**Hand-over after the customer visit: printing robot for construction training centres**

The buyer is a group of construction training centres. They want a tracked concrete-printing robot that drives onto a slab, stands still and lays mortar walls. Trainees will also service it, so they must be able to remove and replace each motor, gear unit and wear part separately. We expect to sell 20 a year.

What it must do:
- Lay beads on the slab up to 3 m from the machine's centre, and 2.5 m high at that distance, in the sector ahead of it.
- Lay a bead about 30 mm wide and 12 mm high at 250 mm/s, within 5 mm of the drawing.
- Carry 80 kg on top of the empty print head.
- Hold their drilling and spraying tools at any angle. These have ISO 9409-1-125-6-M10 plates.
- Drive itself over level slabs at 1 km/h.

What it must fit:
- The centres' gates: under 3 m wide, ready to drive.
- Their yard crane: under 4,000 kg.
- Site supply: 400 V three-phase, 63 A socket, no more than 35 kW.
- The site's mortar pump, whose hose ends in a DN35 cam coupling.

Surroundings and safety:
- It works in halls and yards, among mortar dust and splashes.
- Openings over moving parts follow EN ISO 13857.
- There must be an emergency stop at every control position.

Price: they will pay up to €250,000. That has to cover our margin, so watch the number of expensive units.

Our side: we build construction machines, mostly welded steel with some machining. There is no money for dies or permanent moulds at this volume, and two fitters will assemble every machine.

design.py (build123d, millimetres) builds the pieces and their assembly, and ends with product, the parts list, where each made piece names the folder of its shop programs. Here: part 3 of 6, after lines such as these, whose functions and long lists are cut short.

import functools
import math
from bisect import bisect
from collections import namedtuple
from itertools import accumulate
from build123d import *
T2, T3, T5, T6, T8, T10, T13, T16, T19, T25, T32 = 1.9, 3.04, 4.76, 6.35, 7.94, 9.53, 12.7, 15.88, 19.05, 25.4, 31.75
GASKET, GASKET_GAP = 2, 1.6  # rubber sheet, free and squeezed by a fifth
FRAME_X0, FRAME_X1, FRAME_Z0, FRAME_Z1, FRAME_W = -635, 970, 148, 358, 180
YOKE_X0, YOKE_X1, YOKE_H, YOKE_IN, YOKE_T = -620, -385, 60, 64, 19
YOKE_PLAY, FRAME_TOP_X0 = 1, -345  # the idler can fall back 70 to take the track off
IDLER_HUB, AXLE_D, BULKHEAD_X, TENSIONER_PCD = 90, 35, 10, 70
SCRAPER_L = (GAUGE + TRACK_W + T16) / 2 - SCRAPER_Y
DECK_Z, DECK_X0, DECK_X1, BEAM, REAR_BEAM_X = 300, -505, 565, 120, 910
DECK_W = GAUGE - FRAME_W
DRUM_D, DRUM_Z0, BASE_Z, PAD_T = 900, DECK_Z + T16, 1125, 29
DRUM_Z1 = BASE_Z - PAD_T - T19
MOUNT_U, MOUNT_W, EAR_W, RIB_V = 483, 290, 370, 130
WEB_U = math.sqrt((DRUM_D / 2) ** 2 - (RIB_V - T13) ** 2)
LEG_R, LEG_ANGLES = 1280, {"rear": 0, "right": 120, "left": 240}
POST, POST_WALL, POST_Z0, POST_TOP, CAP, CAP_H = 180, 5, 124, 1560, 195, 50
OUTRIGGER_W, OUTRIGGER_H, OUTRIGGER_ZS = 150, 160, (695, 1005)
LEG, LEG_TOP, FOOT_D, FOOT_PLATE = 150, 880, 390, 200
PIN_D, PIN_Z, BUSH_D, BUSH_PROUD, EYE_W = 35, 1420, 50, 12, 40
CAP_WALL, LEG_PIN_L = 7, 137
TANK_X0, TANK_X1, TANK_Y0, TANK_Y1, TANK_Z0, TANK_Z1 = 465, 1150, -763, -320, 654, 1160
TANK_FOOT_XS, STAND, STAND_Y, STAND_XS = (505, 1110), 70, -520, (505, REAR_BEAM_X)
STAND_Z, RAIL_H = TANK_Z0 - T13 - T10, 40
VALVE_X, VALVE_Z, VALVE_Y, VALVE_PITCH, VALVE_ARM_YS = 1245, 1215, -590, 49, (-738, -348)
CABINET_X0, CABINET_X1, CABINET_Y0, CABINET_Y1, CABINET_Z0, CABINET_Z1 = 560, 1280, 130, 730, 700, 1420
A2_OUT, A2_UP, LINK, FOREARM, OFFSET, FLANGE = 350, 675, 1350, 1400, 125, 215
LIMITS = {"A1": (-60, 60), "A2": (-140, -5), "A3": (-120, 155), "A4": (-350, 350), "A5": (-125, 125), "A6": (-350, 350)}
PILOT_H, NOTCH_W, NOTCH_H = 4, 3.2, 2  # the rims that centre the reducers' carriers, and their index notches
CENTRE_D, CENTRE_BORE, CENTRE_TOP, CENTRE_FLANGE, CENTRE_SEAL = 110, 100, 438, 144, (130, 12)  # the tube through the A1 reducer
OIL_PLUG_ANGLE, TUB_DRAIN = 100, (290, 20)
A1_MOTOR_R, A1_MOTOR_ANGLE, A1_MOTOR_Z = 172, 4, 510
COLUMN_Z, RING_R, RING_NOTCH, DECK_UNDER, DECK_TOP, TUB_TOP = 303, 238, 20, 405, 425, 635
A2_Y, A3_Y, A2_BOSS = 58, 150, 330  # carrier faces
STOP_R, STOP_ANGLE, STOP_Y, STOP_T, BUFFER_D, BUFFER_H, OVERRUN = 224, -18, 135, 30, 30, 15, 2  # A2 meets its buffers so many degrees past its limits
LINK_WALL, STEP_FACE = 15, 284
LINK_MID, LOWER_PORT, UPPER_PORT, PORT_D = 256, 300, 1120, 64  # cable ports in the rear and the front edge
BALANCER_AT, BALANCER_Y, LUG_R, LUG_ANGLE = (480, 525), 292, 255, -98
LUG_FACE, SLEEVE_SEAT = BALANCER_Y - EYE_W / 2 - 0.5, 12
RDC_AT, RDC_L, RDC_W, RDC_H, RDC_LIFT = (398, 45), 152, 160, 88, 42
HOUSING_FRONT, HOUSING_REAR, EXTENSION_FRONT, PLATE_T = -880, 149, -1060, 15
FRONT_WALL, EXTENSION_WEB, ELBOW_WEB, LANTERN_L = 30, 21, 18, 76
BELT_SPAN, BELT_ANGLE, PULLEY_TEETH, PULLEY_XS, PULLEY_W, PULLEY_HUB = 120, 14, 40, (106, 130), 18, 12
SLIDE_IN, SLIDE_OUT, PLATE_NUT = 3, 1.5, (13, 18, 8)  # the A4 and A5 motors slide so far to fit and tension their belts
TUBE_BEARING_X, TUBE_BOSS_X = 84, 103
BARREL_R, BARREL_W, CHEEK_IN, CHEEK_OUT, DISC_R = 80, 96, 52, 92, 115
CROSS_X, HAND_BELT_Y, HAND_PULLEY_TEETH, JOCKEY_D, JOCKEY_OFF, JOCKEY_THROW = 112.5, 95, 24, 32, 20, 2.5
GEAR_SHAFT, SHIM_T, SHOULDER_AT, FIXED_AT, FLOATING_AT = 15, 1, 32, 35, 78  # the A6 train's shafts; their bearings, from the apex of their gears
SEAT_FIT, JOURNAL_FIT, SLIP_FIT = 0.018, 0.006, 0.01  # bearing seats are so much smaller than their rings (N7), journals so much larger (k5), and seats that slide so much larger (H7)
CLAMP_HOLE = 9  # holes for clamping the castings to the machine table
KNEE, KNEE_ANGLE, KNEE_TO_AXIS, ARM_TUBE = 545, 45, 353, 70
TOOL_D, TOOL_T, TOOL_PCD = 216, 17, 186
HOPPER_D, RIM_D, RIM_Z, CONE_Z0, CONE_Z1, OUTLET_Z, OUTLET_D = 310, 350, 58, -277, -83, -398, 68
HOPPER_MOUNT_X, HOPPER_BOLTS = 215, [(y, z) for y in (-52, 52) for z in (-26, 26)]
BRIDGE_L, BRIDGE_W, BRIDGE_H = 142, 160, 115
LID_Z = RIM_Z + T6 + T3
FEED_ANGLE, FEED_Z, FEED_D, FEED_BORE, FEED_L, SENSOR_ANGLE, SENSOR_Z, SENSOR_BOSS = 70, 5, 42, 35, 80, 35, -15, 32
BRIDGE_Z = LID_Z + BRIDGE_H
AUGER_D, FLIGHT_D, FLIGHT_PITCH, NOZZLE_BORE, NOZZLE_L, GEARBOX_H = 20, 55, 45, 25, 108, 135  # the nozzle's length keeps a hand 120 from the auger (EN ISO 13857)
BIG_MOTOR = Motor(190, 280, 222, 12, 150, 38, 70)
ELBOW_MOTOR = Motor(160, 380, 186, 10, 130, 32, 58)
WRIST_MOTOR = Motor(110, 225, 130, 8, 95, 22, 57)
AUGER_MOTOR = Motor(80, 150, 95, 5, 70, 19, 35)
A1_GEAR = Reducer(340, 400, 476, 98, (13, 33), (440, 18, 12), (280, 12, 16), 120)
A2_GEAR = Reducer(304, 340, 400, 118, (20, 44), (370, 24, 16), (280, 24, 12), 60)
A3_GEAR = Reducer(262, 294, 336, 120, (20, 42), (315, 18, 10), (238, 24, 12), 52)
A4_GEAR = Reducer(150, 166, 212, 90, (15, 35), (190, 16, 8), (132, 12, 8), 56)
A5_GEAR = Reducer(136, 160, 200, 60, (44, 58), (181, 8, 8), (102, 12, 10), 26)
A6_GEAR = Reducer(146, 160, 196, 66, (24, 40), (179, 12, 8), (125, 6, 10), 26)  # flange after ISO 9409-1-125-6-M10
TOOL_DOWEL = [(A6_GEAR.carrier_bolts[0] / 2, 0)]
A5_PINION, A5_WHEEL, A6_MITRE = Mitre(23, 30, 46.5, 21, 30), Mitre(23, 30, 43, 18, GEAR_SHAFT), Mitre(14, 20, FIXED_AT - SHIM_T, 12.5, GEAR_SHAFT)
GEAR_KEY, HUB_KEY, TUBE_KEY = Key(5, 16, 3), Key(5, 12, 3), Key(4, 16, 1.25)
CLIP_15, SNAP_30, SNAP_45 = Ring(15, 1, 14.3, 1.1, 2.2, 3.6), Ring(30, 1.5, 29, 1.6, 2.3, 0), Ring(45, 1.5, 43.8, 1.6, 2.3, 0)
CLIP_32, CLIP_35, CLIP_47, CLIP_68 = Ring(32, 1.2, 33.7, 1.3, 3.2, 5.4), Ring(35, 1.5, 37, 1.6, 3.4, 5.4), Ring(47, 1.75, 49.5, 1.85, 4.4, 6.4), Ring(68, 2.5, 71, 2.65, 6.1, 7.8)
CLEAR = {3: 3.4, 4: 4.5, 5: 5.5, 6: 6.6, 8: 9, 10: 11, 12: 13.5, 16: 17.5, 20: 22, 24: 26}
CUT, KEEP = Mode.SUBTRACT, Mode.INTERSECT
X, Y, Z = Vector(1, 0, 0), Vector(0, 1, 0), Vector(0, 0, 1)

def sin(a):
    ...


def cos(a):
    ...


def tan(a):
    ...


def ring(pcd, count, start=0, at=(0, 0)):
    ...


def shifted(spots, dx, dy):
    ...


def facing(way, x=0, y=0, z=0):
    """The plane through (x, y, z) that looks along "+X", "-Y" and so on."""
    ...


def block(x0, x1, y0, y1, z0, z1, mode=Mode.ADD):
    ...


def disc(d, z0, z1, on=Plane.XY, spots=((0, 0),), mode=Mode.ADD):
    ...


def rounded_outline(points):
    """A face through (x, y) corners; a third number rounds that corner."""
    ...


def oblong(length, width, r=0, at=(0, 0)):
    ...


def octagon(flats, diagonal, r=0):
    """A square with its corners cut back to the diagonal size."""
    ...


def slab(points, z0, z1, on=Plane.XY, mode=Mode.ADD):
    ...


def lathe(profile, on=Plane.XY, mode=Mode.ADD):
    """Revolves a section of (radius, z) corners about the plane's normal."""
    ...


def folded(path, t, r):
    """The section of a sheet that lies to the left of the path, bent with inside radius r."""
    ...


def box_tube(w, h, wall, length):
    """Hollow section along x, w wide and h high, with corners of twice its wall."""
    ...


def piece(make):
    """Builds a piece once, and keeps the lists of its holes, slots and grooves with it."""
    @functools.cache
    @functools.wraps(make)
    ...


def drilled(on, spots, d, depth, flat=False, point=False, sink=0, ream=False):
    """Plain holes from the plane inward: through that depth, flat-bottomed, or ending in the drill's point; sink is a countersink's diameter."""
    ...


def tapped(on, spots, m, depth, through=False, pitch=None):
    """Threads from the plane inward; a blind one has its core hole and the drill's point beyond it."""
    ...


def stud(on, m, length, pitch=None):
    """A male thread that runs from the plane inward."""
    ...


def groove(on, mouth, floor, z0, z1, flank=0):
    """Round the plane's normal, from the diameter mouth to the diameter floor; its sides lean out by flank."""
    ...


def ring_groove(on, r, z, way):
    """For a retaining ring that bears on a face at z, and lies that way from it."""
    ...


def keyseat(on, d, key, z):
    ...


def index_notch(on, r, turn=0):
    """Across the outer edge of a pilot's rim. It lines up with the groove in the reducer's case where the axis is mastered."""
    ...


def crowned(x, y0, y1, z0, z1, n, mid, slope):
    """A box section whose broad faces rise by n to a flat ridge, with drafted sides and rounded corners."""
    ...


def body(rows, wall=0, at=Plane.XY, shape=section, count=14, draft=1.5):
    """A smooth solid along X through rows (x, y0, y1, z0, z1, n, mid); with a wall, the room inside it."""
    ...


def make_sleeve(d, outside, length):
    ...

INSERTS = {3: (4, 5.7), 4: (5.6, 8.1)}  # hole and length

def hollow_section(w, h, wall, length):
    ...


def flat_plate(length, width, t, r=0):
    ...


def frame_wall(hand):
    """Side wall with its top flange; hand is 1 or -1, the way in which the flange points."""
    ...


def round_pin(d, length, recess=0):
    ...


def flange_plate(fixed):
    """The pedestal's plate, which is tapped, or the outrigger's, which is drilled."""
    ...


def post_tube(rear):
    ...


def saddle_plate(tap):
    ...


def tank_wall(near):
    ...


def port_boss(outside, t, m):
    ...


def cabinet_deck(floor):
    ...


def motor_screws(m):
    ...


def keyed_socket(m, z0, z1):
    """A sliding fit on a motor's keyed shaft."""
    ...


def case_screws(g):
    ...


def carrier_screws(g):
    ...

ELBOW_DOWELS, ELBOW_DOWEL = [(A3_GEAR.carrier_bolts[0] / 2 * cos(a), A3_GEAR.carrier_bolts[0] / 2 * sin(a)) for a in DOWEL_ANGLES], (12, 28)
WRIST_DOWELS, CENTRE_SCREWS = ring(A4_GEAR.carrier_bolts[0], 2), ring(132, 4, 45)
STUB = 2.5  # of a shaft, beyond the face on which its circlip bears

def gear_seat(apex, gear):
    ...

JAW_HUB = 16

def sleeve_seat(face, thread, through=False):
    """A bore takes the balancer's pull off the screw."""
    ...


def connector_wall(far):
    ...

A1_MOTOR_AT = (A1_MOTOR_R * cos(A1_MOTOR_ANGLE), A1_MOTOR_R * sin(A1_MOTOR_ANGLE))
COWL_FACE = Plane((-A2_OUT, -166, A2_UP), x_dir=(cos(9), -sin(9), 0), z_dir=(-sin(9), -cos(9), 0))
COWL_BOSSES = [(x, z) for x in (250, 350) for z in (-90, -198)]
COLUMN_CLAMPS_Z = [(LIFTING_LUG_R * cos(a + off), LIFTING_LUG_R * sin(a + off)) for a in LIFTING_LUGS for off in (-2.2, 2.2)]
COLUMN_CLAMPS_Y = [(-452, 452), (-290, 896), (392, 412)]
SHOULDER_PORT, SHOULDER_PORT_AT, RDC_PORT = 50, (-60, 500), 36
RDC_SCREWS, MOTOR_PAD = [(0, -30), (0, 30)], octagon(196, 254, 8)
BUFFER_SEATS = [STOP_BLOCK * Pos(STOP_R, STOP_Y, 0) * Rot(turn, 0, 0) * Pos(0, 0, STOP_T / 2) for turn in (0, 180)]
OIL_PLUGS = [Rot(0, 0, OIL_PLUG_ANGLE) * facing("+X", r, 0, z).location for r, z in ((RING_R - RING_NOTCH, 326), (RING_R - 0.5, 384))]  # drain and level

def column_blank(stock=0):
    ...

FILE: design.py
@piece
def make_column():
    shoulder = facing("+Y", -A2_OUT, A2_Y, A2_UP)
    with BuildPart() as column:
        add(column_blank())
        drilled(Plane.XY.offset(384), COLUMN_CLAMPS_Z, CLAMP_HOLE, 22)
        drilled(facing("+Y", y=A2_Y - 18), [(x, -z) for x, z in COLUMN_CLAMPS_Y], CLAMP_HOLE, 54)
        tapped(facing("-Z", z=COLUMN_Z), case_screws(A1_GEAR), 12, 23)
        tapped(Plane.XY.offset(A1_MOTOR_Z), shifted(motor_screws(BIG_MOTOR), *A1_MOTOR_AT), 12, 22, through=True)
        drilled(shoulder, carrier_screws(A2_GEAR), CLEAR[12], 30)
        index_notch(shoulder.offset(PILOT_H), A2_BOSS / 2, -90)
        tapped(Plane(BUFFER_SEATS[0]), [(0, 0)], 8, STOP_T, through=True)
        disc(CENTRE_SEAL[0], DECK_UNDER, DECK_UNDER + CENTRE_SEAL[1], mode=CUT)
        for seat, wall in zip(OIL_PLUGS, (16, 36)):
            tapped(Plane(seat).offset(1), [(0, 0)], 16, wall + 1, through=True, pitch=1.5)
        drilled(Plane.XY.offset(DECK_TOP), [TUB_DRAIN], 12, 28)
        tapped(COWL_FACE.offset(10), COWL_BOSSES, 12, 14)
        sleeve_seat(facing("+Y", BALANCER_AT[0], LUG_FACE, BALANCER_AT[1]), 36)
        tapped(Plane.XY.offset(TUB_TOP), shifted(RDC_SCREWS, *RDC_AT), 6, 16, through=True)
        drilled(Plane.XY.offset(TUB_TOP), [RDC_AT], RDC_PORT, 16)
    return column.part


BOARD_L, BOARD_W, BOARD_T, BOARD_HOLE = 120, 100, 1.6, 3.2
BOARD_SOCKETS = [(x, y) for y in (-9, 9) for x in (-22, 0, 22)] + [(0, 24)]
BOARD_SCREWS = [(x, y) for x in (-55, 55) for y in (-45, 45)]
RDC_RIM = RDC_H - T5 - GASKET_GAP
RDC_LID_SCREWS = [(x, y) for x in (-68, 68) for y in (-72, 72)]


@piece
def make_resolver_box():
    top = RDC_LIFT + RDC_RIM
    with BuildPart() as box:
        slab(oblong(RDC_L - 24, RDC_W - 24, 8), 0, RDC_LIFT)
        slab(oblong(RDC_L, RDC_W, 5), RDC_LIFT, top)
        slab(oblong(RDC_L - 8, RDC_W - 8, 2), RDC_LIFT + 4, top, mode=CUT)
        slab(oblong(RDC_L - 32, RDC_W - 32, 4), 5, RDC_LIFT + 4, mode=CUT)
        disc(13, RDC_LIFT, top, spots=RDC_LID_SCREWS)
        disc(12, 0, RDC_LIFT + 14, spots=BOARD_SCREWS)
        disc(RDC_PORT, 0, 5, mode=CUT)
        disc(CLEAR[6], 0, 5, spots=RDC_SCREWS, mode=CUT)
        lathe([(0, RDC_W / 2), (11, RDC_W / 2), (11, RDC_W / 2 + 12, 2), (0, RDC_W / 2 + 12)], facing("-Y", 38, 0, RDC_LIFT + 40))  # cap of the mastering socket
        disc(22, RDC_W / 2, RDC_W / 2 + 3, facing("-Y", -8, 0, RDC_LIFT + 40))
        disc(INSERTS[4][0], top - 11, top, spots=RDC_LID_SCREWS, mode=CUT)
        disc(INSERTS[3][0], RDC_LIFT + 5, RDC_LIFT + 14, spots=BOARD_SCREWS, mode=CUT)
    return box.part


@piece
def make_resolver_gasket():
    with BuildPart() as gasket:
        slab(oblong(RDC_L, RDC_W, 5), 0, GASKET)
        slab(octagon(RDC_L - 14, RDC_L + 24), 0, GASKET, mode=CUT)
        disc(CLEAR[4], 0, GASKET, spots=RDC_LID_SCREWS, mode=CUT)
    return gasket.part


@piece
def make_resolver_lid():
    with BuildPart() as lid:
        slab(oblong(RDC_L, RDC_W, 5), 0, T5)
        drilled(Plane.XY.offset(T5), RDC_LID_SCREWS, CLEAR[4], T5, sink=8.96)
    return lid.part


@piece
def make_resolver_board():
    with BuildPart() as board:
        slab(oblong(BOARD_L, BOARD_W), 0, BOARD_T)
        disc(BOARD_HOLE, 0, BOARD_T, spots=BOARD_SCREWS, mode=CUT)
    return board.part


# ======================================================================== Link arm; x runs from the shoulder to the elbow
LINK_ROWS = [(x, -half, half, near, far, crown, mid) for x, half, near, far, crown, mid in (
    (-180, 70, 126, 194, (10, 8), 160), (-138, 132, 124, 212, (14, 8), 166), (-70, 176, 122, 238, (22, 8), 180), (20, 190, 128, 292, (30, 12), 204), (150, 184, 155, 326, (30, 22), 238),
    (320, 164, 178, 338, (24, 22), 257), (600, 144, 181, 333, (20, 20), 257), (950, 134, 182, 327, (20, 20), 255), (1200, 136, 194, 322, (20, 16), 257), (1350, 148, 204, 316, (20, 10), 258),
    (1440, 120, 208, 304, (18, 8), 256), (1488, 62, 212, 286, (12, 8), 250))]
LINK_PLANE = Plane((0, 0, 0), x_dir=X, z_dir=Y)
LUG_AT, LUG_Y = (LUG_R * cos(LUG_ANGLE), LUG_R * sin(LUG_ANGLE)), 224
LINK_CLAMPS = [(-192, 112), (LINK + 196, 0)]
STEP_ROOM = [(-31, 85, 8), (-31, 118, 8), (23, 143, 15), (75, 137, 8), (75, 85, 8)]  # the step on the front edge is cored out to the wall's thickness
LINK_HUBS = [(0, A2_GEAR, A2_Y), (LINK, A3_GEAR, A3_Y)]


@functools.cache
def link_blank(stock=0):
    step_room = Solid.extrude(Plane.XZ.offset(LINK_WALL - STEP_FACE) * rounded_outline(STEP_ROOM), -Y * 60)
    with BuildPart() as link:
        add(body(LINK_ROWS, at=LINK_PLANE, shape=crowned, count=26, draft=3))
        for x, g, y in LINK_HUBS:
            face = y + g.flange[1]
            lathe([(0, face - stock), (g.rim / 2 + 1, face - stock), (g.rim / 2 + 1, face + 4), (g.rim / 2 + 2, face + 44, 20), (g.case / 2 + 17, face + 62, 20), (g.case / 2 + 16, y + g.length + 20, 14), (0, y + g.length + 20)], facing("+Y", x))
        slab([(-70, -130), (LUG_AT[0] - 40, LUG_AT[1] - 34, 34), (LUG_AT[0] + 40, LUG_AT[1] - 38, 34), (80, -150)], -LUG_FACE + 4, -LUG_Y, Plane.XZ)
        disc(56, -LUG_FACE - stock, -LUG_Y - 2, Plane.XZ, [LUG_AT])
        for way, limit in zip((1, -1), LIMITS["A2"]):  # the cams that meet the column's buffers
            face = STOP_T / 2 + BUFFER_H
            cam = [(165, way * face), (STOP_R + 18, way * face, 4), (STOP_R + 12, way * (face + 48), 10), (160, way * (face + 70))]
            slab(cam, -STOP_Y - 15, 15 - STOP_Y, Plane(Rot(0, 180 + limit - way * OVERRUN - STOP_ANGLE, 0) * Plane.XZ.location))
        slab([(-46, 70, 16), (-46, 128, 22), (20, 158, 30), (90, 150, 16), (90, 70, 16)], -STEP_FACE, -200, Plane.XZ)  # step on the front edge
        slab([(LINK + 130, -45), (LINK + 226, -36, 32), (LINK + 226, 36, 32), (LINK + 130, 45)], -270, -245, Plane.XZ)  # lifting eye
        add(body([(-120, -146, 146, 123, 222, (16, 8), 170), *LINK_ROWS[2:-2]], LINK_WALL, LINK_PLANE, crowned, 22, 3), mode=CUT)
        add(step_room.fillet(5, step_room.edges().group_by(Axis.Y)[-1]), mode=CUT)
        for x, g, y in LINK_HUBS:
            r, face, top = g.case / 2, y + g.flange[1], y + g.length + 6
            disc(g.rim, face, face + 2.7 * g.case_bolts[2], facing("+Y", x))
            lathe([(0, face - 10), (r - stock, face - 10), (r - stock, face + 14), (r + 3, face + 14), (r + 3, top, 4), (95, top), (65, top + 11), (0, top + 11)], facing("+Y", x), CUT)
        disc(PORT_D, -200, -100, spots=[(LOWER_PORT, LINK_MID)], mode=CUT)
        disc(PORT_D, 90, 200, spots=[(UPPER_PORT, LINK_MID)], mode=CUT)
    return link.part


@piece
def make_link_arm():
    with BuildPart() as link:
        add(link_blank())
        drilled(facing("-Y", y=120), LINK_CLAMPS[:1], CLAMP_HOLE, 30)
        drilled(facing("-Y", y=245), LINK_CLAMPS[1:], CLAMP_HOLE, 25)
        for x, g, y in LINK_HUBS:
            tapped(facing("-Y", x, y + g.flange[1]), case_screws(g), g.case_bolts[2], 1.85 * g.case_bolts[2])
        sleeve_seat(facing("+Y", LUG_AT[0], LUG_FACE, LUG_AT[1]), LUG_FACE - LUG_Y - SLEEVE_SEAT, True)
    return link.part


# ======================================================================== Forearm; the origin lies on the elbow's axis
HOUSING_ROWS = [(HOUSING_FRONT, -119, 119, 6, 244, 2, OFFSET), (-720, -118, 118, 4, 234, 2.3, 122), (-480, -115, 115, 2, 218, 3, 116), (-280, -114, 114, 4, 204, 3.4, 112), (-150, -116, 112, 22, 200, (3.6, 3.4), 120),
                (-50, -136, 124, 50, 204, (4, 3.2), 136), (50, -161, 152, 66, 212, (5, 3), 148), (HOUSING_REAR, -172, 172, 68, 214, (6, 3), 152)]
FRONT_SCREWS, TUBE_SEAT = ring(140, 8, 22.5), 68 - SEAT_FIT
PLATE_SCREWS, PLATE_DOWELS = [(-32, 197), (32, 197), (-78, 86), (78, 86)], [(-112, 94), (112, 94)]
PLATE_Z0, SADDLE_YS, SADDLE_Z = 68, (-62, 62), 52

WRIST_MOTORS = {"A4": (-BELT_SPAN * cos(BELT_ANGLE), OFFSET + BELT_SPAN * sin(BELT_ANGLE)), "A5": (BELT_SPAN * cos(BELT_ANGLE), OFFSET + BELT_SPAN * sin(BELT_ANGLE)), "A6": (0, OFFSET)}
FINS = [(-660, -76, 20, 262), (-265, -78, -10, 238), (HOUSING_REAR - 14, -62, 10, 229)]  # x, both ends and top of the mounting fins
FIN_HOLES, LUG_HOLE, SIDE_BOSSES = [(-62, 248), (-28, 252), (6, 252)], (118, -162), [(-415, 96), (-235, 90)]
BOSS_Y, FRONT_BOSS, HUB_R = 121, (-800, 122), 144
BACK_FACE = (125, 69.5, 12)  # the disc cutter that faces the web for the washers: its size, how far off the axis it runs, and how many degrees past a half turn


@functools.cache
def housing_blank(stock=0):
    axis, elbow, half = facing("+X", 0, 0, OFFSET), facing("+Y"), ELBOW_MOTOR.flats / 2
    front, rear, web = HOUSING_FRONT, HOUSING_REAR, A3_Y - ELBOW_WEB - 2
    rim, seat, pilot_r = A3_Y + PILOT_H + stock, TUBE_BEARING_X, A3_GEAR.carrier / 2 - stock
    room = body([(front + FRONT_WALL, *HOUSING_ROWS[0][1:]), *HOUSING_ROWS[1:-1], (rear + 10, *HOUSING_ROWS[-1][1:])], 12)
    room -= Solid.extrude(Plane.XZ.offset(-200) * rounded_outline([(-half - 18, -50), (half + 18, -50), (half + 18, half + 11), (-half - 18, half + 11)]), -Y * 400)
    room -= Solid.make_box(20, 400, 300, Plane((TUBE_BEARING_X - 8, -200, 0)))
    room -= Solid.make_cylinder(181, 60, facing("+Y", y=A3_Y - 9)) & Solid.make_box(400, 400, 400, Plane((-200, 0, -265)))
    with BuildPart() as housing:
        add(body(HOUSING_ROWS))
        if stock:
            extrude(housing.faces().filter_by(GeomType.PLANE), stock)
        lathe([(0, 76), (140, 76, 3), (HUB_R, web - 10, 30), (HUB_R, rim), (0, rim)], elbow)
        slab([(96, -138), (102, -176, 8), (134, -176, 8), (140, -138)], -11, 11, Plane.YZ)  # lug by which it is clamped for milling
        for x, y0, y1, top in FINS:
            slab([(y0 - 2, 170), (y1 + 2, 170), (y1, top, 6), (y0, top, 6)], x - 11, x + 11, Plane.YZ)
        disc(30, -BOSS_Y, BOSS_Y, facing("-Y"), SIDE_BOSSES)
        disc(30, 100, BOSS_Y, facing("+Y", FRONT_BOSS[0], 0, FRONT_BOSS[1]))
        slab([(-44, -120), (-44, -139, 3), (16, -155), (78, -167, 3), (78, -140)], 124, 131)  # brow over the elbow motor
        disc(16, 140, 157, facing("-Y"), [(16, 146)])
        slab(oblong(56, 60, 8, (rear - 32, 152)), -173, 173, Plane.XZ)  # pads on which it lies for milling
        add(room, mode=CUT)
        disc(84, seat, TUBE_BOSS_X, axis)
        for y, z in PLATE_SCREWS + PLATE_DOWELS:
            disc(26, rear - 32, rear + stock, facing("+X", 0, y, z))
        slab(octagon(2 * half + 6, ELBOW_MOTOR.pcd + 26, 6), -200, A3_Y + 10, elbow, CUT)
        slab([(134 * cos(a), 134 * sin(a)) for a in range(-27, 208, 13)], -200, web, elbow, CUT)
        slab([(134 * cos(a), 134 * sin(a)) for a in range(-40, 221, 13)], web - 8, web, elbow, CUT)
        lathe([(0, A3_Y + stock), (pilot_r, A3_Y + stock), (pilot_r, rim), (151, rim), (151, A3_Y + 8), (171, A3_Y + 8), (171, 200), (0, 200)], elbow, CUT)
        lathe([(0, front - 10), (50 - stock, front - 10), (50 - stock, front + 8), (53, front + 8), (53, front + FRONT_WALL + 6), (0, front + FRONT_WALL + 6)], axis, CUT)
        lathe([(0, seat - 12), (29, seat - 12), (29, seat + stock), (TUBE_SEAT / 2 - stock, seat + stock), (TUBE_SEAT / 2 - stock, TUBE_BOSS_X + 1), (0, TUBE_BOSS_X + 1)], axis, CUT)
    return housing.part


@piece
def make_arm_housing():
    with BuildPart() as housing:
        add(housing_blank())
        drilled(facing("+X", FINS[0][0] + 11), FIN_HOLES, CLAMP_HOLE, 22)
        drilled(facing("+X", 11), [LUG_HOLE], CLAMP_HOLE, 22)
        for way in (1, -1):
            drilled(facing("+Y" if way > 0 else "-Y", y=way * BOSS_Y), [(x, -way * z) for x, z in SIDE_BOSSES], CLAMP_HOLE, 30)
        tapped(facing("+Y", y=BOSS_Y), [(x, -z) for x, z in SIDE_BOSSES], 10, 9, pitch=1)
        tapped(facing("+Y", FRONT_BOSS[0], BOSS_Y, FRONT_BOSS[1]), [(0, 0)], 10, 17, through=True, pitch=1)
        tapped(facing("-X", HOUSING_FRONT, 0, OFFSET), FRONT_SCREWS, 12, FRONT_WALL, through=True)
        tapped(facing("+X", HOUSING_REAR), PLATE_SCREWS, 10, 22)
        drilled(facing("+X", HOUSING_REAR), PLATE_DOWELS, 8, 16, point=True)
        ring_groove(facing("+X", 0, 0, OFFSET), CLIP_68, TUBE_BEARING_X + 12, 1)
        elbow = facing("+Y", y=A3_Y)
        drilled(elbow, carrier_screws(A3_GEAR), CLEAR[12], ELBOW_WEB + 2)
        cutter, off, past = BACK_FACE
        lane = [(off * cos(a), off * sin(a)) for a in (-past, 90, 180 + past)]
        with BuildSketch(elbow.offset(-ELBOW_WEB)):
            SlotArc(Edge.make_three_point_arc(*lane), cutter)
        extrude(amount=-4, mode=CUT)
        drilled(elbow, ELBOW_DOWELS, ELBOW_DOWEL[0] - 0.02, ELBOW_WEB + 2, ream=True)  # P7
        index_notch(elbow.offset(PILOT_H), HUB_R, -90)
    return housing.part


def plate_slots():
    """The outlines in which the A4 and A5 motors slide: (middle, length, width, corner radius, depth from the inner face)."""
    slots, travel, (nut_l, nut_w, nut_t) = [], SLIDE_IN + SLIDE_OUT, PLATE_NUT
    for axis in ("A4", "A5"):
        y, z = WRIST_MOTORS[axis]
        y += math.copysign(1, y) * (SLIDE_OUT - SLIDE_IN) / 2
        slots.append(((y, z), WRIST_MOTOR.pilot + travel, WRIST_MOTOR.pilot, WRIST_MOTOR.pilot / 2, PLATE_T))
        for spot in shifted(motor_screws(WRIST_MOTOR), y, z):
            slots += [(spot, nut_l + travel + 5, nut_w + 0.3, 2.5, nut_t + 0.5), (spot, CLEAR[8] + travel, CLEAR[8], CLEAR[8] / 2, PLATE_T)]
    return slots


@piece
def make_motor_plate():
    top = Plane.XY.offset(PLATE_T)
    with BuildPart() as plate:
        slab([(175, 214, 8), (-175, 214, 8), (-175, 93, 8), (-92, PLATE_Z0, 14), (92, PLATE_Z0, 14), (175, 93, 8)], 0, PLATE_T)
        disc(WRIST_MOTOR.pilot, 0, PLATE_T, spots=[WRIST_MOTORS["A6"]], mode=CUT)
        for spot, length, width, corner, depth in plate_slots():
            slab(oblong(length, width, corner, spot), 0, depth, mode=CUT)
        drilled(top, PLATE_SCREWS, CLEAR[10], PLATE_T)
        tapped(top, shifted(motor_screws(WRIST_MOTOR), *WRIST_MOTORS["A6"]), 8, PLATE_T, through=True)
        drilled(top, PLATE_DOWELS, 8, PLATE_T)
        tapped(facing("-Y", 0, PLATE_Z0, PLATE_T / 2), [(y, 0) for y in SADDLE_YS], 6, 14)
    return plate.part


@piece
def make_plate_nut():
    with BuildPart() as nut:
        slab(oblong(*PLATE_NUT[:2]), 0, PLATE_NUT[2])
        tapped(Plane.XY.offset(PLATE_NUT[2]), [(0, 0)], 8, PLATE_NUT[2], through=True)
    return nut.part


LANTERN_BORE = 62


@piece
def make_motor_lantern():
    """It holds the A6 motor off the plate, round its coupling."""
    m = WRIST_MOTOR
    with BuildPart() as lantern:
        slab(oblong(m.flats, m.flats), 0, LANTERN_L)
        disc(m.pilot - 0.05, -3, 0)
        disc(LANTERN_BORE, -3, LANTERN_L, mode=CUT)
        disc(m.pilot, LANTERN_L - 4, LANTERN_L, mode=CUT)
        drilled(Plane.XY.offset(LANTERN_L), motor_screws(m), CLEAR[8], LANTERN_L)
    return lantern.part


@piece
def make_harness_saddle():
    """It grips the wrist motors' six cables under the motor plate, in the middle of the elbow's swing."""
    top, low = PLATE_Z0, SADDLE_Z - 15
    with BuildPart() as saddle:
        slab([(-70, top), (-70, top - 6), (-21, top - 6, 3), (-21, low - 6, 20), (21, low - 6, 20), (21, top - 6, 3), (70, top - 6), (70, top), (15, top), (15, low, 14), (-15, low, 14), (-15, top)], 1, PLATE_T - 1)
        disc(CLEAR[6], 0, 6, facing("-Y", 0, top, PLATE_T / 2), [(y, 0) for y in SADDLE_YS], CUT)
    return saddle.part


EXTENSION_L, SPIGOT_R = HOUSING_FRONT - EXTENSION_FRONT, 49.97
EXTENSION_SIDE = [(119, 20), (111, 127), (110, 127), (108, EXTENSION_L - 22)]


@functools.cache
def extension_blank(stock=0):
    """z runs from the face on the arm housing to the face for the A4 reducer."""
    end, seat = EXTENSION_L + stock, A4_GEAR.case / 2 - stock
    with BuildPart() as extension:
        lathe([(42, -6 - stock), (SPIGOT_R + stock, -6 - stock), (SPIGOT_R + stock, -stock), (119 + stock, -stock), *shifted(EXTENSION_SIDE, stock, 0), (108 + stock, end),
               (seat, end), (seat, EXTENSION_L - 24), (85, EXTENSION_L - 24), (85, EXTENSION_L - 30, 4), (97, EXTENSION_L - 44, 10), (106, EXTENSION_WEB + 3, 8), (42, EXTENSION_WEB + 3)])
    return extension.part


@piece
def make_arm_extension():
    with BuildPart() as extension:
        add(extension_blank())
        disc(A4_GEAR.case, EXTENSION_WEB, EXTENSION_WEB + 3, mode=CUT)  # seat of the washers
        drilled(facing("-Z"), FRONT_SCREWS, CLEAR[12], EXTENSION_WEB)
        tapped(Plane.XY.offset(EXTENSION_L), case_screws(A4_GEAR), 8, 18)
    return extension.part


WRIST_X = -FOREARM
A4_FACE = EXTENSION_FRONT - A4_GEAR.flange[1]
MOTOR_X, NECK_BEARING_X = HOUSING_REAR + PLATE_T, 50
COUPLING_X = MOTOR_X + LANTERN_L - WRIST_MOTOR.reach - 1 - JAW_HUB
# The three nested shafts: diameter, bore, both ends, their retaining rings (the face that each bears on, and the way it lies) and their keys.
# Each is held both ways by one ball bearing, and is free to grow at its other end.
Shaft = namedtuple("Shaft", "d bore front rear ring rings keys")
SHAFTS = {"A4": Shaft(45, 40, A4_FACE + 10, PULLEY_XS[0] + PULLEY_W + 3.5, SNAP_45, [(TUBE_BEARING_X, -1), (TUBE_BEARING_X + 12, 1), (PULLEY_XS[0], -1), (PULLEY_XS[0] + PULLEY_W, 1)],
                      [(A4_FACE + A4_GEAR.length + 8, TUBE_KEY), (PULLEY_XS[0] + PULLEY_W / 2, TUBE_KEY)]),
          "A5": Shaft(30, 23, WRIST_X + A5_PINION.toe - 3.5, PULLEY_XS[1] + PULLEY_W + PULLEY_HUB, SNAP_30, [(WRIST_X + A5_PINION.toe, -1), (WRIST_X + NECK_BEARING_X + 9, 1)],
                      [(WRIST_X + (A5_PINION.toe + A5_PINION.back) / 2, TUBE_KEY), (PULLEY_XS[1] + PULLEY_W + 2, TUBE_KEY)]),
          "A6": Shaft(GEAR_SHAFT, 0, WRIST_X - FIXED_AT - 9 - SHIM_T - STUB, COUPLING_X + JAW_HUB, CLIP_15, [(WRIST_X - A6_MITRE.toe, 1), (WRIST_X - FIXED_AT - 9 - SHIM_T, -1)],
                      [(WRIST_X - (A6_MITRE.toe + A6_MITRE.back) / 2, GEAR_KEY), (COUPLING_X + JAW_HUB / 2, HUB_KEY)])}
TUBE_BORES = {"A4": 39.6, "A5": 23}  # the A4 tube is drawn; the A5 tube is sold honed to H8
BOND, BOND_L, MOUTH = 0.025, 32, (0.48, 1.5)  # each end is ground out so much wider than its bearings, and at least so deep; its mouth tapers out so far over the tube's bore, and so long
# Needle bearings in the two tubes: width, and the spacer between two. The A5 tube takes its four as one stack; the A4 tube takes two from each end, against the step of their seat.
# Those at the mouths are bonded, with a compound that lets go with heat. They lift the first critical speed to some 5,800 rpm, against 5,200 in use.
STEADIES = {"A4": (20, 190), "A5": (16, 487)}


def steady_xs(axis):
    width, spacer = STEADIES[axis]
    pitch, first, last = width + spacer, SHAFTS[axis].front + MOUTH[1], PULLEY_XS[axis == "A5"] + PULLEY_W - width
    return [first, first + pitch, last - pitch, last] if axis == "A4" else [last - k * pitch for k in (3, 2, 1, 0)]


def bonded_seats(axis):
    """The ground ends of a tube's bore, as (radius, z)."""
    s, xs, (wide, long) = SHAFTS[axis], steady_xs(axis), MOUTH
    r, mouth, length = s.bore / 2 + BOND, TUBE_BORES[axis] / 2 + wide, s.rear - s.front
    front, rear = (xs[1] + STEADIES[axis][0] - s.front, xs[2] - s.front) if axis == "A4" else (BOND_L, length - BOND_L)
    return [(mouth, 0), (r, long), (r, front)], [(r, rear), (r, length - long), (mouth, length)]


@piece
def drive_shaft(axis):
    s = SHAFTS[axis]
    r, length, edge = (s.d + JOURNAL_FIT) / 2, s.rear - s.front, 0.4
    with BuildPart() as shaft:
        bore_line = [(0, 0), (0, length)]
        if s.bore:
            front, rear = bonded_seats(axis)
            bore_line = [*front, (TUBE_BORES[axis] / 2, front[-1][1]), (TUBE_BORES[axis] / 2, rear[0][1]), *rear]
        lathe([(r - edge, 0), (r, edge), (r, length - edge), (r - edge, length), *bore_line[::-1]])
        for x, side in s.rings:
            ring_groove(Plane.XY, s.ring, x - s.front, side)
        for x, key in s.keys:
            keyseat(Plane.XY, s.d, key, x - s.front)
    return shaft.part


@piece
def steady_spacer(axis):
    d = SHAFTS[axis].bore
    with BuildPart() as spacer:
        disc(d - 0.1, 0, STEADIES[axis][1])
        disc(d - 4, 0, STEADIES[axis][1], mode=CUT)
    return spacer.part


# ======================================================================== Wrist; the origin lies where its three axes meet
NECK_L, NECK_FLANGE, BARREL_RIM = A4_FACE - WRIST_X, 82, 3
NECK_SEAT, NECK_WAY, SHAFT_SEAT, SHAFT_WAY = 47 - SEAT_FIT, 43, 32 + SLIP_FIT, 28
CARTRIDGE_X, CARTRIDGE_D, CARTRIDGE_T, CARTRIDGE_SCREWS = 66, 68, 6, ring(57, 3)
WRIST_CLAMPS, MASTER_PIN = [(x, z) for x in (-30, 30) for z in (-58, 58)], [(0, -50)]  # a 6 mm pin through the cheek into the barrel masters A5


@functools.cache
def wrist_blank(stock=0):
    end, side = NECK_L + stock, BARREL_W / 2
    rim, recess = -side - BARREL_RIM - stock, A4_GEAR.carrier / 2 - stock
    with BuildPart() as wrist:
        lathe([(0, rim), (BARREL_R - 3, rim), (BARREL_R - 3, 1 - side), (BARREL_R, 4 - side), (BARREL_R - 1, side, 6), (0, side)], facing("+Y"))
        lathe([(0, 30), (46, 30), (47.5, 180), (56, NECK_L - 19, 4), (NECK_FLANGE, NECK_L - 19, 3), (NECK_FLANGE, end + PILOT_H), (recess, end + PILOT_H), (recess, end), (0, end)], Plane.YZ)
        disc(A5_GEAR.carrier - 2 * stock, rim, -side - stock, facing("+Y"), mode=CUT)
        lathe([(0, -side - 10), (42, -side - 10), (42, 36, 3), (22, 36), (22, SHOULDER_AT), (0, SHOULDER_AT)], facing("+Y"), CUT)
        lathe([(0, 23), (34, 23), (34, 35), (25, 44), (0, 44)], Plane.YZ, CUT)  # room for the A5 pinion
        lathe([(0, 62), (32, 62), (34, 180), (40, NECK_L + 10), (0, NECK_L + 10)], Plane.YZ, CUT)
    return wrist.part


def fixed_seat(on, mouth):
    """For a 6002 bearing that takes its gear's thrust both ways, between a shoulder and a circlip."""
    lathe([(0, SHOULDER_AT - 2), (SHAFT_WAY / 2, SHOULDER_AT - 2), (SHAFT_WAY / 2, FIXED_AT), (SHAFT_SEAT / 2, FIXED_AT), (SHAFT_SEAT / 2, mouth), (0, mouth)], on, CUT)
    ring_groove(on, CLIP_32, FIXED_AT + 9, 1)


@piece
def make_wrist_body():
    near, far, back, shoulder = facing("-Y", y=-BARREL_W / 2), facing("+Y", y=BARREL_W / 2), facing("+X", NECK_L), NECK_BEARING_X + 9
    with BuildPart() as wrist:
        add(wrist_blank())
        fixed_seat(facing("+Y"), BARREL_W / 2)
        lathe([(0, -BARREL_R - 1), (CARTRIDGE_D / 2 + 0.5, -BARREL_R - 1), (CARTRIDGE_D / 2 + 0.5, -CARTRIDGE_X), (NECK_SEAT / 2, -CARTRIDGE_X), (NECK_SEAT / 2, shoulder), (NECK_WAY / 2, shoulder), (NECK_WAY / 2, 62), (0, 62)], Plane.YZ, CUT)
        ring_groove(Plane.YZ, CLIP_47, NECK_BEARING_X, -1)
        tapped(facing("-X", -CARTRIDGE_X), CARTRIDGE_SCREWS, 4, 10)
        drilled(back, carrier_screws(A4_GEAR), CLEAR[8], 19)
        drilled(back, WRIST_DOWELS, 8, 19)
        index_notch(back.offset(PILOT_H), NECK_FLANGE + 2)
        tapped(near, carrier_screws(A5_GEAR), 10, 18)
        drilled(far, MASTER_PIN, 6, 12, point=True, ream=True)
        drilled(near.offset(BARREL_RIM), WRIST_CLAMPS, 16, 15, point=True)
        drilled(near.offset(BARREL_RIM - 15), WRIST_CLAMPS, CLAMP_HOLE, BARREL_W - 12)
    return wrist.part


@piece
def make_bearing_cartridge():
    """It holds the A6 shaft's ball bearing in the barrel's nose."""
    r, top = NECK_SEAT / 2 - 0.015, CARTRIDGE_X + CARTRIDGE_T
    with BuildPart() as cartridge:
        lathe([(0, SHOULDER_AT), (r - 0.5, SHOULDER_AT), (r, SHOULDER_AT + 1), (r, CARTRIDGE_X), (CARTRIDGE_D / 2, CARTRIDGE_X), (CARTRIDGE_D / 2, top), (0, top)])
        fixed_seat(Plane.XY, top)
        lathe([(0, top), (SHAFT_SEAT / 2 + 0.5, top), (SHAFT_SEAT / 2, top - 1), (0, top - 1)], mode=CUT)
        drilled(Plane.XY.offset(top), CARTRIDGE_SCREWS, CLEAR[4], CARTRIDGE_T, sink=8.96)
    return cartridge.part


CROSS_END = HAND_BELT_Y + PULLEY_W + SHIM_T
CROSS_KEYS = ((A6_MITRE.toe + A6_MITRE.back) / 2, HAND_BELT_Y + PULLEY_W / 2)


@piece
def make_cross_shaft():
    """z counts from its gear's apex. Two circlips hold gear, bearings, spacers and pulley together."""
    r, low, high = (GEAR_SHAFT + JOURNAL_FIT) / 2, A6_MITRE.toe - STUB, CROSS_END + STUB
    with BuildPart() as shaft:
        lathe([(0, low), (r - 0.3, low), (r, low + 0.3), (r, high - 0.3), (r - 0.3, high), (0, high)])
        gear_seat(Plane.XY, A6_MITRE)
        keyseat(Plane.XY, GEAR_SHAFT, GEAR_KEY, CROSS_KEYS[1])
        ring_groove(Plane.XY, CLIP_15, CROSS_END, 1)
    return shaft.part


HAND_FACE = FLANGE - A6_GEAR.flange[1]
WRIST_COVER_SCREWS, BELT_COVER_SCREWS = ring(214, 3, 60), [(-CROSS_X / 2 + 20, -52), (-CROSS_X / 2 + 20, 52)]
HAND_CLAMPS = [(0, -98), (0, 98), (98, 0)]


@functools.cache
def hand_blank(stock=0):
    nose, near, far, face = facing("-X"), facing("-Y"), facing("+Y"), HAND_FACE + stock
    gap = [(150, 0), (150, 175), (-(CHEEK_IN + 175 * cos(55)) / sin(55), 175), (-CHEEK_IN / sin(55), 0)]
    with BuildPart() as hand:
        lathe([(0, 45), (86, 45), (97, 105), (102, HAND_FACE - 20), (100, face), (0, face)], nose)
        block(-150, 0, -CHEEK_OUT + 2, -130, -70, 70, CUT)
        block(-CROSS_X - 54, 0, CHEEK_OUT - 0.5, 130, -70, 70, CUT)
        lathe([(0, CHEEK_IN), (DISC_R, CHEEK_IN), (DISC_R, CHEEK_OUT + stock), (0, CHEEK_OUT + stock)], near)
        slab([(-40, -106), (-40, 106), (-165, 58), (-165, -58)], CHEEK_IN, CHEEK_OUT - 14, near)
        slab(oblong(26, 38, 6, (-152, 0)), CHEEK_OUT - 8, CHEEK_OUT + 11, near)  # gauge boss
        slab(oblong(CROSS_X + 100, 132, 40, (-CROSS_X / 2, 0)), CHEEK_IN, CHEEK_OUT + stock, far)
        slab(gap[1:] + [(x, -z) for x, z in gap[2:0:-1]], -CHEEK_IN, CHEEK_IN, near, CUT)
        disc(2 * BARREL_R + 6, -CHEEK_IN, CHEEK_IN, near, mode=CUT)
        disc(A5_GEAR.case - 2 * stock, CHEEK_IN, CHEEK_OUT + 10, near, mode=CUT)
        seat = A6_GEAR.case / 2
        lathe([(0, 89.5), (29, 89.5, 8), (seat + 2, 131, 8), (seat + 2, HAND_FACE - 12), (seat - stock, HAND_FACE - 12), (seat - stock, 200), (0, 200)], nose, CUT)
        disc(52, SHOULDER_AT, CHEEK_OUT - 5, far, [(-CROSS_X, 0)])
    return hand.part


@piece
def make_hand():
    with BuildPart() as hand:
        add(hand_blank())
        drilled(facing("-Y", y=-CHEEK_OUT), HAND_CLAMPS, CLAMP_HOLE, CHEEK_OUT - CHEEK_IN)
        tapped(facing("-Y", y=-CHEEK_OUT), case_screws(A5_GEAR), 8, 18)
        tapped(facing("-Y", y=-CHEEK_OUT), WRIST_COVER_SCREWS, 5, 12)
        tapped(facing("-X", -HAND_FACE), case_screws(A6_GEAR), 8, 16)
        tapped(facing("+Y", y=CHEEK_OUT), BELT_COVER_SCREWS, 5, 12)
        tapped(facing("+Y", y=CHEEK_OUT), [(JOCKEY_THROW - CROSS_X / 2, JOCKEY_OFF)], 6, 17)
        drilled(facing("+Y", y=CHEEK_OUT), MASTER_PIN, 6, CHEEK_OUT - CHEEK_IN, ream=True)
        fixed_seat(facing("+Y", -CROSS_X), CHEEK_OUT)
        disc(SHAFT_SEAT, CHEEK_IN, CHEEK_OUT, facing("+Y"), mode=CUT)
    return hand.part


@piece
def make_wrist_cover():
    with BuildPart() as cover:
        lathe([(101.5, 0), (DISC_R, 0), (DISC_R - 0.5, 30, 12), (0, 35), (0, 31), (101.5, 26.5, 3)])
        slab(oblong(50, 14, 3, (0, 109)), 18, 33)
        disc(9, 32, 35, spots=[(26, -49)], mode=CUT)
        disc(CLEAR[5], 0, 35, spots=WRIST_COVER_SCREWS, mode=CUT)
        disc(9.5, 16, 35, spots=WRIST_COVER_SCREWS, mode=CUT)
    return cover.part


@piece
def make_belt_cover():
    with BuildPart() as cover:
        slab(oblong(CROSS_X + 98, 130, 39, (-CROSS_X / 2, 0)), 0, 31)
        fillet(cover.edges().group_by(Axis.Z)[-1], 12)
        slab(oblong(CROSS_X + 80, 84, 30, (-CROSS_X / 2, 0)), 0, 27, mode=CUT)
        disc(CLEAR[5], 0, 31, spots=BELT_COVER_SCREWS, mode=CUT)
        disc(9.5, 16, 31, spots=BELT_COVER_SCREWS, mode=CUT)
    return cover.part


# ======================================================================== Print head
TOOL_SCREWS = ring(TOOL_PCD, 6, 30)
TUBE_START, HEAD_CLIP = FLANGE + TOOL_T + T16, 450
MITRE, ELBOW_L = KNEE_ANGLE / 2, KNEE_TO_AXIS - HOPPER_MOUNT_X - T10


@piece
def make_tool_adapter():
    face = Plane.XY.offset(TOOL_T)
    with BuildPart() as adapter:  # ISO 9409-1-125-6-M10
        lathe([(30, -5), (39.5, -5), (39.98, -4.5), (39.98, 0), (TOOL_D / 2 - 2, 0), (TOOL_D / 2, 2), (TOOL_D / 2, TOOL_T - 2), (TOOL_D / 2 - 2, TOOL_T), (30, TOOL_T)])
        drilled(face, carrier_screws(A6_GEAR), CLEAR[10], TOOL_T)
        drilled(face, carrier_screws(A6_GEAR), 18, 11, flat=True)
        drilled(face, TOOL_DOWEL, 10, TOOL_T)
        tapped(face, TOOL_SCREWS, 10, TOOL_T, through=True)
    return adapter.part


@piece
def make_tool_flange():
    with BuildPart() as flange:
        disc(TOOL_D, 0, T16)
        disc(30, 0, T16, mode=CUT)
        drilled(Plane.XY.offset(T16), TOOL_SCREWS, CLEAR[10], T16)
    return flange.part


@piece
def mitred_tube(length, clip=0):
    """Square at x = 0, mitred where its middle line ends."""
    with BuildPart() as tube:
        box_tube(ARM_TUBE, ARM_TUBE, 5, length + ARM_TUBE)
        reach = ARM_TUBE * tan(MITRE)
        slab([(length + reach, -ARM_TUBE), (length + 2 * ARM_TUBE, -ARM_TUBE), (length + 2 * ARM_TUBE, ARM_TUBE), (length - reach, ARM_TUBE)], -ARM_TUBE, ARM_TUBE, Plane.XZ, CUT)
        if clip:
            tapped(facing("-Y", clip, -ARM_TUBE / 2), [(0, 0)], 10, 5, through=True, pitch=1)
    return tube.part


@piece
def make_flange_gusset():
    with BuildPart() as gusset:
        slab([(0, 0), (115, 0), (115, 8), (88, 30), (0, 38)], -T6 / 2, T6 / 2)
    return gusset.part


@piece
def bolting_flange(tap):
    with BuildPart() as flange:
        slab(oblong(132, 84, 6), 0, T10)
        disc(30, 0, T10, mode=CUT)
        if tap:
            tapped(Plane.XY.offset(T10), HOPPER_BOLTS, 8, T10, through=True)
        else:
            drilled(Plane.XY.offset(T10), HOPPER_BOLTS, CLEAR[8], T10)
    return flange.part


STUB_W, STUB_H = 80, 72
STUB_X0, STUB_X1 = math.sqrt((HOPPER_D / 2) ** 2 - (STUB_W / 2 - T5) ** 2), HOPPER_MOUNT_X - T10


@piece
def make_stub_web():
    with BuildPart() as web:
        block(HOPPER_D / 2 - 20, STUB_X1, T5 - STUB_W / 2, STUB_W / 2 - T5, 0, T5)
        disc(HOPPER_D, 0, T5, mode=CUT)
    return web.part


FEED_AT, SENSOR_AT = (Rot(0, 0, angle) * facing("+X", HOPPER_D / 2, 0, z).location for angle, z in ((FEED_ANGLE, FEED_Z), (SENSOR_ANGLE, SENSOR_Z)))


@piece
def make_hopper_shell():
    with BuildPart() as shell:
        disc(HOPPER_D, CONE_Z1, RIM_Z)
        disc(HOPPER_D - 2 * T3, CONE_Z1, RIM_Z, mode=CUT)
        for seat, d in ((FEED_AT, FEED_D), (SENSOR_AT, SENSOR_BOSS)):
            drilled(Plane(seat), [(0, 0)], d, T3 + 2)
    return shell.part


@piece
def make_mortar_coupling():
    """The male half of a DN35 cam coupling, for the hose from the site's mortar pump."""
    r, bore_r, nose = FEED_D / 2 - 0.05, FEED_BORE / 2, 49.5
    with BuildPart() as coupling:
        lathe([(bore_r, -7), (r, -7), (r, FEED_L - 44), (nose / 2, FEED_L - 42), (nose / 2, FEED_L - 1), (nose / 2 - 1, FEED_L), (bore_r, FEED_L)])
        groove(Plane.XY, nose, FEED_D, FEED_L - 26, FEED_L - 20, 4)
    return coupling.part


@piece
def make_level_sensor():
    with BuildPart() as sensor:
        stud(Plane.XY, 20, 14, 1.5)
        slab(ring(27 / cos(30), 6), 0, 8)
        lathe([(0, 8), (10, 8), (10, 30), (7.5, 31), (7.5, 52), (0, 52)])
    return sensor.part


CONE_INSIDE = [(OUTLET_D / 2 - 4, CONE_Z0 + T2), (OUTLET_D / 2 + 3, CONE_Z0 + T2), (HOPPER_D / 2 - T2, CONE_Z1)]
CONE_BEND = 4


@piece
def make_hopper_cone():
    with BuildPart() as cone:
        lathe(folded(CONE_INSIDE[::-1], T2, CONE_BEND))
    return cone.part


RIM_SCREWS = ring(RIM_D - 20, 4, 45)


@piece
def make_hopper_rim():
    with BuildPart() as rim:
        disc(RIM_D, 0, T6)
        disc(HOPPER_D - 2 * T3, 0, T6, mode=CUT)
        tapped(Plane.XY.offset(T6), RIM_SCREWS, 6, T6, through=True)
    return rim.part


@piece
def make_outlet_tube():
    with BuildPart() as tube:
        disc(OUTLET_D, OUTLET_Z, OUTLET_TOP)
        disc(OUTLET_D - 8, OUTLET_Z, OUTLET_TOP, mode=CUT)
    return tube.part


OUTLET_TOP, OUTLET_SCREWS = CONE_Z0 - 2 * T6 - GASKET_GAP, ring(108, 4, 45)


def outlet_ring(t):
    disc(124, 0, t)
    disc(OUTLET_D - 8, 0, t, mode=CUT)


@piece
def outlet_joint(tap):
    """The cone's flange, which is tapped, or the outlet tube's, which is drilled."""
    with BuildPart() as flange:
        outlet_ring(T6)
        if tap:
            tapped(facing("-Z"), OUTLET_SCREWS, 6, T6, through=True)
        else:
            drilled(facing("-Z"), OUTLET_SCREWS, CLEAR[6], T6)
    return flange.part


@piece
def make_outlet_gasket():
    with BuildPart() as gasket:
        outlet_ring(GASKET)
        disc(CLEAR[6], 0, GASKET, spots=OUTLET_SCREWS, mode=CUT)
    return gasket.part


NOZZLE_SCREWS = ring(81, 3, 30)


@piece
def make_outlet_flange():
    with BuildPart() as flange:
        disc(94, 0, T6)
        disc(OUTLET_D - 8, 0, T6, mode=CUT)
        tapped(Plane.XY.offset(T6), NOZZLE_SCREWS, 5, T6, through=True)
    return flange.part


@piece
def make_nozzle():
    with BuildPart() as nozzle:
        lathe([(OUTLET_D / 2 - 4, 0), (46, 0), (47, 1), (47, 6), (33, 6), (NOZZLE_BORE / 2 + 3, 38), (NOZZLE_BORE / 2 + 3, NOZZLE_L), (NOZZLE_BORE / 2, NOZZLE_L), (NOZZLE_BORE / 2, 32)])
        drilled(Plane.XY.offset(6), NOZZLE_SCREWS, CLEAR[5], 6)
    return nozzle.part


CHUTE_X, CHUTE_L, CHUTE_W, BUSH_SCREWS = -76, 76, 154, ring(44, 2, 90)


@piece
def make_hopper_lid():
    with BuildPart() as lid:
        disc(RIM_D, 0, T3)
        for k in range(-2, 3):  # slots of 20 keep a hand 120 from the stirrer (EN ISO 13857)
            slab(oblong(56, 20, 4, (CHUTE_X - 34, 25 * k)), 0, T3, mode=CUT)
        disc(28.4, 0, T3, mode=CUT)
        disc(CLEAR[6], 0, T3, spots=RIM_SCREWS, mode=CUT)
        tapped(Plane.XY.offset(T3), BUSH_SCREWS, 3, T3, through=True)
    return lid.part


CHUTE_H, LIP_KNEE, LIP_RISE, LIP_L = 72, 25, 40, 64
LIP_TIP = (LIP_KNEE + LIP_L * sin(LIP_RISE), LIP_L * cos(LIP_RISE))


@piece
def make_chute():
    """Its back lies flat; x runs up from the lid, and the cheeks stand along z."""
    reach = CHUTE_L + LIP_TIP[1]
    with BuildPart() as chute:
        slab(folded([(-CHUTE_W / 2, reach), (-CHUTE_W / 2, 0), (CHUTE_W / 2, 0), (CHUTE_W / 2, reach)], T2, 3), 0, CHUTE_H, Plane.YZ)
        slab([(0, CHUTE_L), (LIP_KNEE, CHUTE_L), (LIP_TIP[0], reach), (CHUTE_H, 8), (CHUTE_H, reach + 1), (0, reach + 1)], -100, 100, Plane.XZ, CUT)
    return chute.part


@piece
def make_chute_lip():
    """The front between the cheeks: upright on the lid, then flaring out."""
    with BuildPart() as lip:
        slab(folded([(0, 0), (LIP_KNEE, 0), LIP_TIP], T2, 3), T2 - CHUTE_W / 2, CHUTE_W / 2 - T2, Plane.XZ)
    return lip.part


GEARBOX_SCREWS = ring(98, 4, 45)


@piece
def make_bridge():
    with BuildPart() as bridge:  # upside down, on its top
        slab(folded([(-BRIDGE_W / 2, BRIDGE_H), (-BRIDGE_W / 2, 0), (BRIDGE_W / 2, 0), (BRIDGE_W / 2, BRIDGE_H)], T6, 12), -BRIDGE_L / 2, BRIDGE_L / 2, Plane.YZ)
        slab([(-42, 42, 6), (42, 42, 6), (42, BRIDGE_H + 1), (-42, BRIDGE_H + 1)], -100, 100, Plane.XZ, CUT)
        disc(60.4, 0, T6, mode=CUT)
        tapped(Plane.XY.offset(T6), GEARBOX_SCREWS, 6, T6, through=True)
    return bridge.part


@piece
def make_auger_bush():
    with BuildPart() as bush:
        lathe([(AUGER_D / 2 + 0.1, -10), (13.5, -10), (14, -9.5), (14, 0), (28, 0), (28, 8), (AUGER_D / 2 + 0.1, 8)])
        drilled(Plane.XY.offset(8), BUSH_SCREWS, CLEAR[3], 8)
    return bush.part


@piece
def make_planetary_case():
    with BuildPart() as case:
        slab(oblong(85, 85, 5), 0, 10)
        lathe([(0, -3), (30, -3), (30, 0), (36, 0), (36, GEARBOX_H - 40), (40, GEARBOX_H - 30), (0, GEARBOX_H - 30)])
        slab(oblong(84, 84, 5), GEARBOX_H - 30, GEARBOX_H)
        disc(AUGER_MOTOR.pilot, GEARBOX_H - 4, GEARBOX_H, mode=CUT)
        disc(11, 38, 42, facing("-X", 0, 26, GEARBOX_H - 15), mode=CUT)  # way to the input's clamp screw
        disc(54, 20, 84, mode=CUT)
        disc(AUGER_D + 0.06, -3, 20, mode=CUT)
        disc(32.1, 84, GEARBOX_H, mode=CUT)
        drilled(Plane.XY.offset(10), GEARBOX_SCREWS, CLEAR[6], 10)
        tapped(Plane.XY.offset(GEARBOX_H), motor_screws(AUGER_MOTOR), 5, 12)
    return case.part


COUPLING_Z, COUPLING_L, COUPLING_PINS = BRIDGE_Z - 80, 70, (16, 54)


@piece
def make_planetary_output():
    with BuildPart() as output:
        lathe([(0, -44), (AUGER_D / 2, -44), (AUGER_D / 2, 20.05), (26.9, 20.05), (26.9, 60), (0, 60)])
        disc(6, -12, 12, facing("+X", z=COUPLING_Z + COUPLING_PINS[1] - BRIDGE_Z), mode=CUT)
    return output.part


@piece
def make_planetary_input():
    with BuildPart() as sun:  # hangs from the motor's face
        lathe([(0, 6), (16, 6), (16, GEARBOX_H - 83.9), (26, GEARBOX_H - 83.9), (26, GEARBOX_H - 60.2), (0, GEARBOX_H - 60.2)])
        keyed_socket(AUGER_MOTOR, 6, AUGER_MOTOR.reach + 1)
    return sun.part


@piece
def make_auger_coupling():
    with BuildPart() as coupling:
        add(make_sleeve(AUGER_D + 0.1, 36, COUPLING_L))
        drilled(facing("+X", 18), [(0, z) for z in COUPLING_PINS], 6, 36)
    return coupling.part


@piece
def make_coupling_guard():
    """It stands round the coupling, between the lid and the gearbox; the coupling's pins go in and out through its holes."""
    with BuildPart() as guard:
        add(make_sleeve(57, 60, BRIDGE_H - 3.5))
        drilled(facing("+X", 30), [(0, COUPLING_Z - LID_Z + z) for z in COUPLING_PINS], 7, 60)
    return guard.part


AUGER_TIP = OUTLET_Z + 6


@piece
def make_auger_shaft():
    with BuildPart() as shaft:
        disc(AUGER_D, AUGER_TIP, COUPLING_Z + 34)
        drilled(facing("+X", AUGER_D / 2), [(0, COUPLING_Z + COUPLING_PINS[0])], 6, AUGER_D)
    return shaft.part


@piece
def make_flight():
    inner, outer, sweep = AUGER_D / 2, FLIGHT_D / 2, 32
    ends = [(r * cos(a), r * sin(a)) for r in (inner, outer) for a in (0, sweep / 2, sweep)]
    face = Face(Wire([Edge.make_three_point_arc(*ends[:3]), Edge.make_line(ends[2], ends[5]), Edge.make_three_point_arc(*ends[:2:-1]), Edge.make_line(ends[3], ends[0])]))
    with BuildPart() as flight:
        add(Solid.extrude_linear_with_rotation(face, (0, 0, 0), (0, 0, 3 * FLIGHT_PITCH), 3 * 360))
    return flight.part


@piece
def make_stirrer():
    with BuildPart() as blade:
        slab([(AUGER_D / 2, -235), (46, -235, 6), (132, -95, 10), (132, -56, 6), (AUGER_D / 2, -56)], -T5 / 2, T5 / 2)
        slab([(30, -212, 4), (38, -212, 4), (112, -90, 6), (112, -76, 6), (30, -76, 6)], -T5 / 2, T5 / 2, mode=CUT)
    return blade.part


# ======================================================================== Pieces that differ only in their sizes
def make_frame_side_right():
    return frame_wall(1)


def make_frame_side_left():
    return frame_wall(-1)


def make_frame_top():
    return flat_plate(FRAME_X1 - FRAME_TOP_X0, 110, T6)


def make_frame_end():
    return flat_plate(FRAME_W + 10, 232, T19, 8)


def make_guide_rail():
    return flat_plate(200, 28, T13)


def make_scraper():
    return flat_plate(24, SCRAPER_L, T16)


def make_cross_beam():
    return hollow_section(BEAM, BEAM, 6, DECK_W)


def make_rear_beam():
    return hollow_section(BEAM, 100, 6, DECK_W)


def make_long_beam():
    return hollow_section(BEAM, BEAM, 6, DECK_X1 - DECK_X0 - 2 * BEAM)


def make_drum_rib():
    return flat_plate(110, DRUM_Z1 - DRUM_Z0, T10)

def make_mount_web():
    return flat_plate(MOUNT_U - WEB_U, DRUM_Z1 - DRUM_Z0, T13)


def make_mount_plate():
    return flange_plate(True)


def make_tank_stand_post():
    return hollow_section(STAND, STAND, 4, STAND_Z - RAIL_H - DECK_Z)


def make_cabinet_stand_post():
    return hollow_section(STAND, STAND, 4, CABINET_Z0 - T10 - RAIL_H - DECK_Z - T13)


def make_stand_rail():
    return hollow_section(STAND, RAIL_H, 4, 680)


def make_cabinet_rail():
    return hollow_section(STAND, RAIL_H, 4, 620)


def make_tank_saddle():
    return saddle_plate(False)


def make_cabinet_saddle():
    return saddle_plate(True)


def make_idler_axle():
    return round_pin(AXLE_D - 0.02, 2 * (YOKE_IN + YOKE_T))


def make_idler_spacer():
    return make_sleeve(AXLE_D + 0.2, 46, YOKE_IN - IDLER_HUB / 2)


def make_bearing_spacer():
    return make_sleeve(AXLE_D + 0.2, 46, IDLER_HUB - 2 * 17)


def make_outrigger_flange():
    return flange_plate(False)


def make_post():
    return post_tube(False)


def make_rear_post():
    return post_tube(True)


def make_outrigger_beam():
    return hollow_section(OUTRIGGER_W, OUTRIGGER_H, 8, LEG_R - POST / 2 - MOUNT_U - 2 * T19)


def make_cap_plate():
    return flat_plate(CAP, CAP, T5, 2 * CAP_WALL)


def make_foot_plate():
    return flat_plate(FOOT_PLATE, FOOT_PLATE, T25, 6)


def make_top_pin():
    return round_pin(PIN_D, POST + 2 * BUSH_PROUD - 2, 22)


def make_leg_pin():
    return round_pin(PIN_D, LEG_PIN_L)


def make_tank_side_near():
    return tank_wall(True)


def make_tank_side_far():
    return tank_wall(False)


def make_gauge_boss():
    return port_boss(28, T13, 10)


def make_drain_boss():
    return port_boss(40, T16, 20)


def make_suction_boss():
    return port_boss(48, T16, 27)


def make_valve_arm():
    return hollow_section(40, 60, 4, VALVE_X + 45 - TANK_X1)


def make_cabinet_floor():
    return cabinet_deck(True)


def make_cabinet_roof():
    return cabinet_deck(False)


def make_connector_side_near():
    return connector_wall(False)


def make_connector_side_far():
    return connector_wall(True)


def make_a4_tube():
    return drive_shaft("A4")


def make_a5_tube():
    return drive_shaft("A5")


def make_a6_shaft():
    return drive_shaft("A6")


def make_a4_tube_spacer():
    return steady_spacer("A4")


def make_a5_tube_spacer():
    return steady_spacer("A5")


def make_setting_ring():
    return make_sleeve(A5_PINION.bore + 0.1, 35, NECK_BEARING_X - A5_PINION.back)


def make_shaft_spacer():
    return make_sleeve(GEAR_SHAFT + 0.1, 20, FLOATING_AT - FIXED_AT - 9)


def make_pulley_spacer():
    return make_sleeve(GEAR_SHAFT + 0.1, 20, HAND_BELT_Y - FLOATING_AT - 9)


def make_sensor_boss():
    return port_boss(SENSOR_BOSS - 0.1, T13, 20)
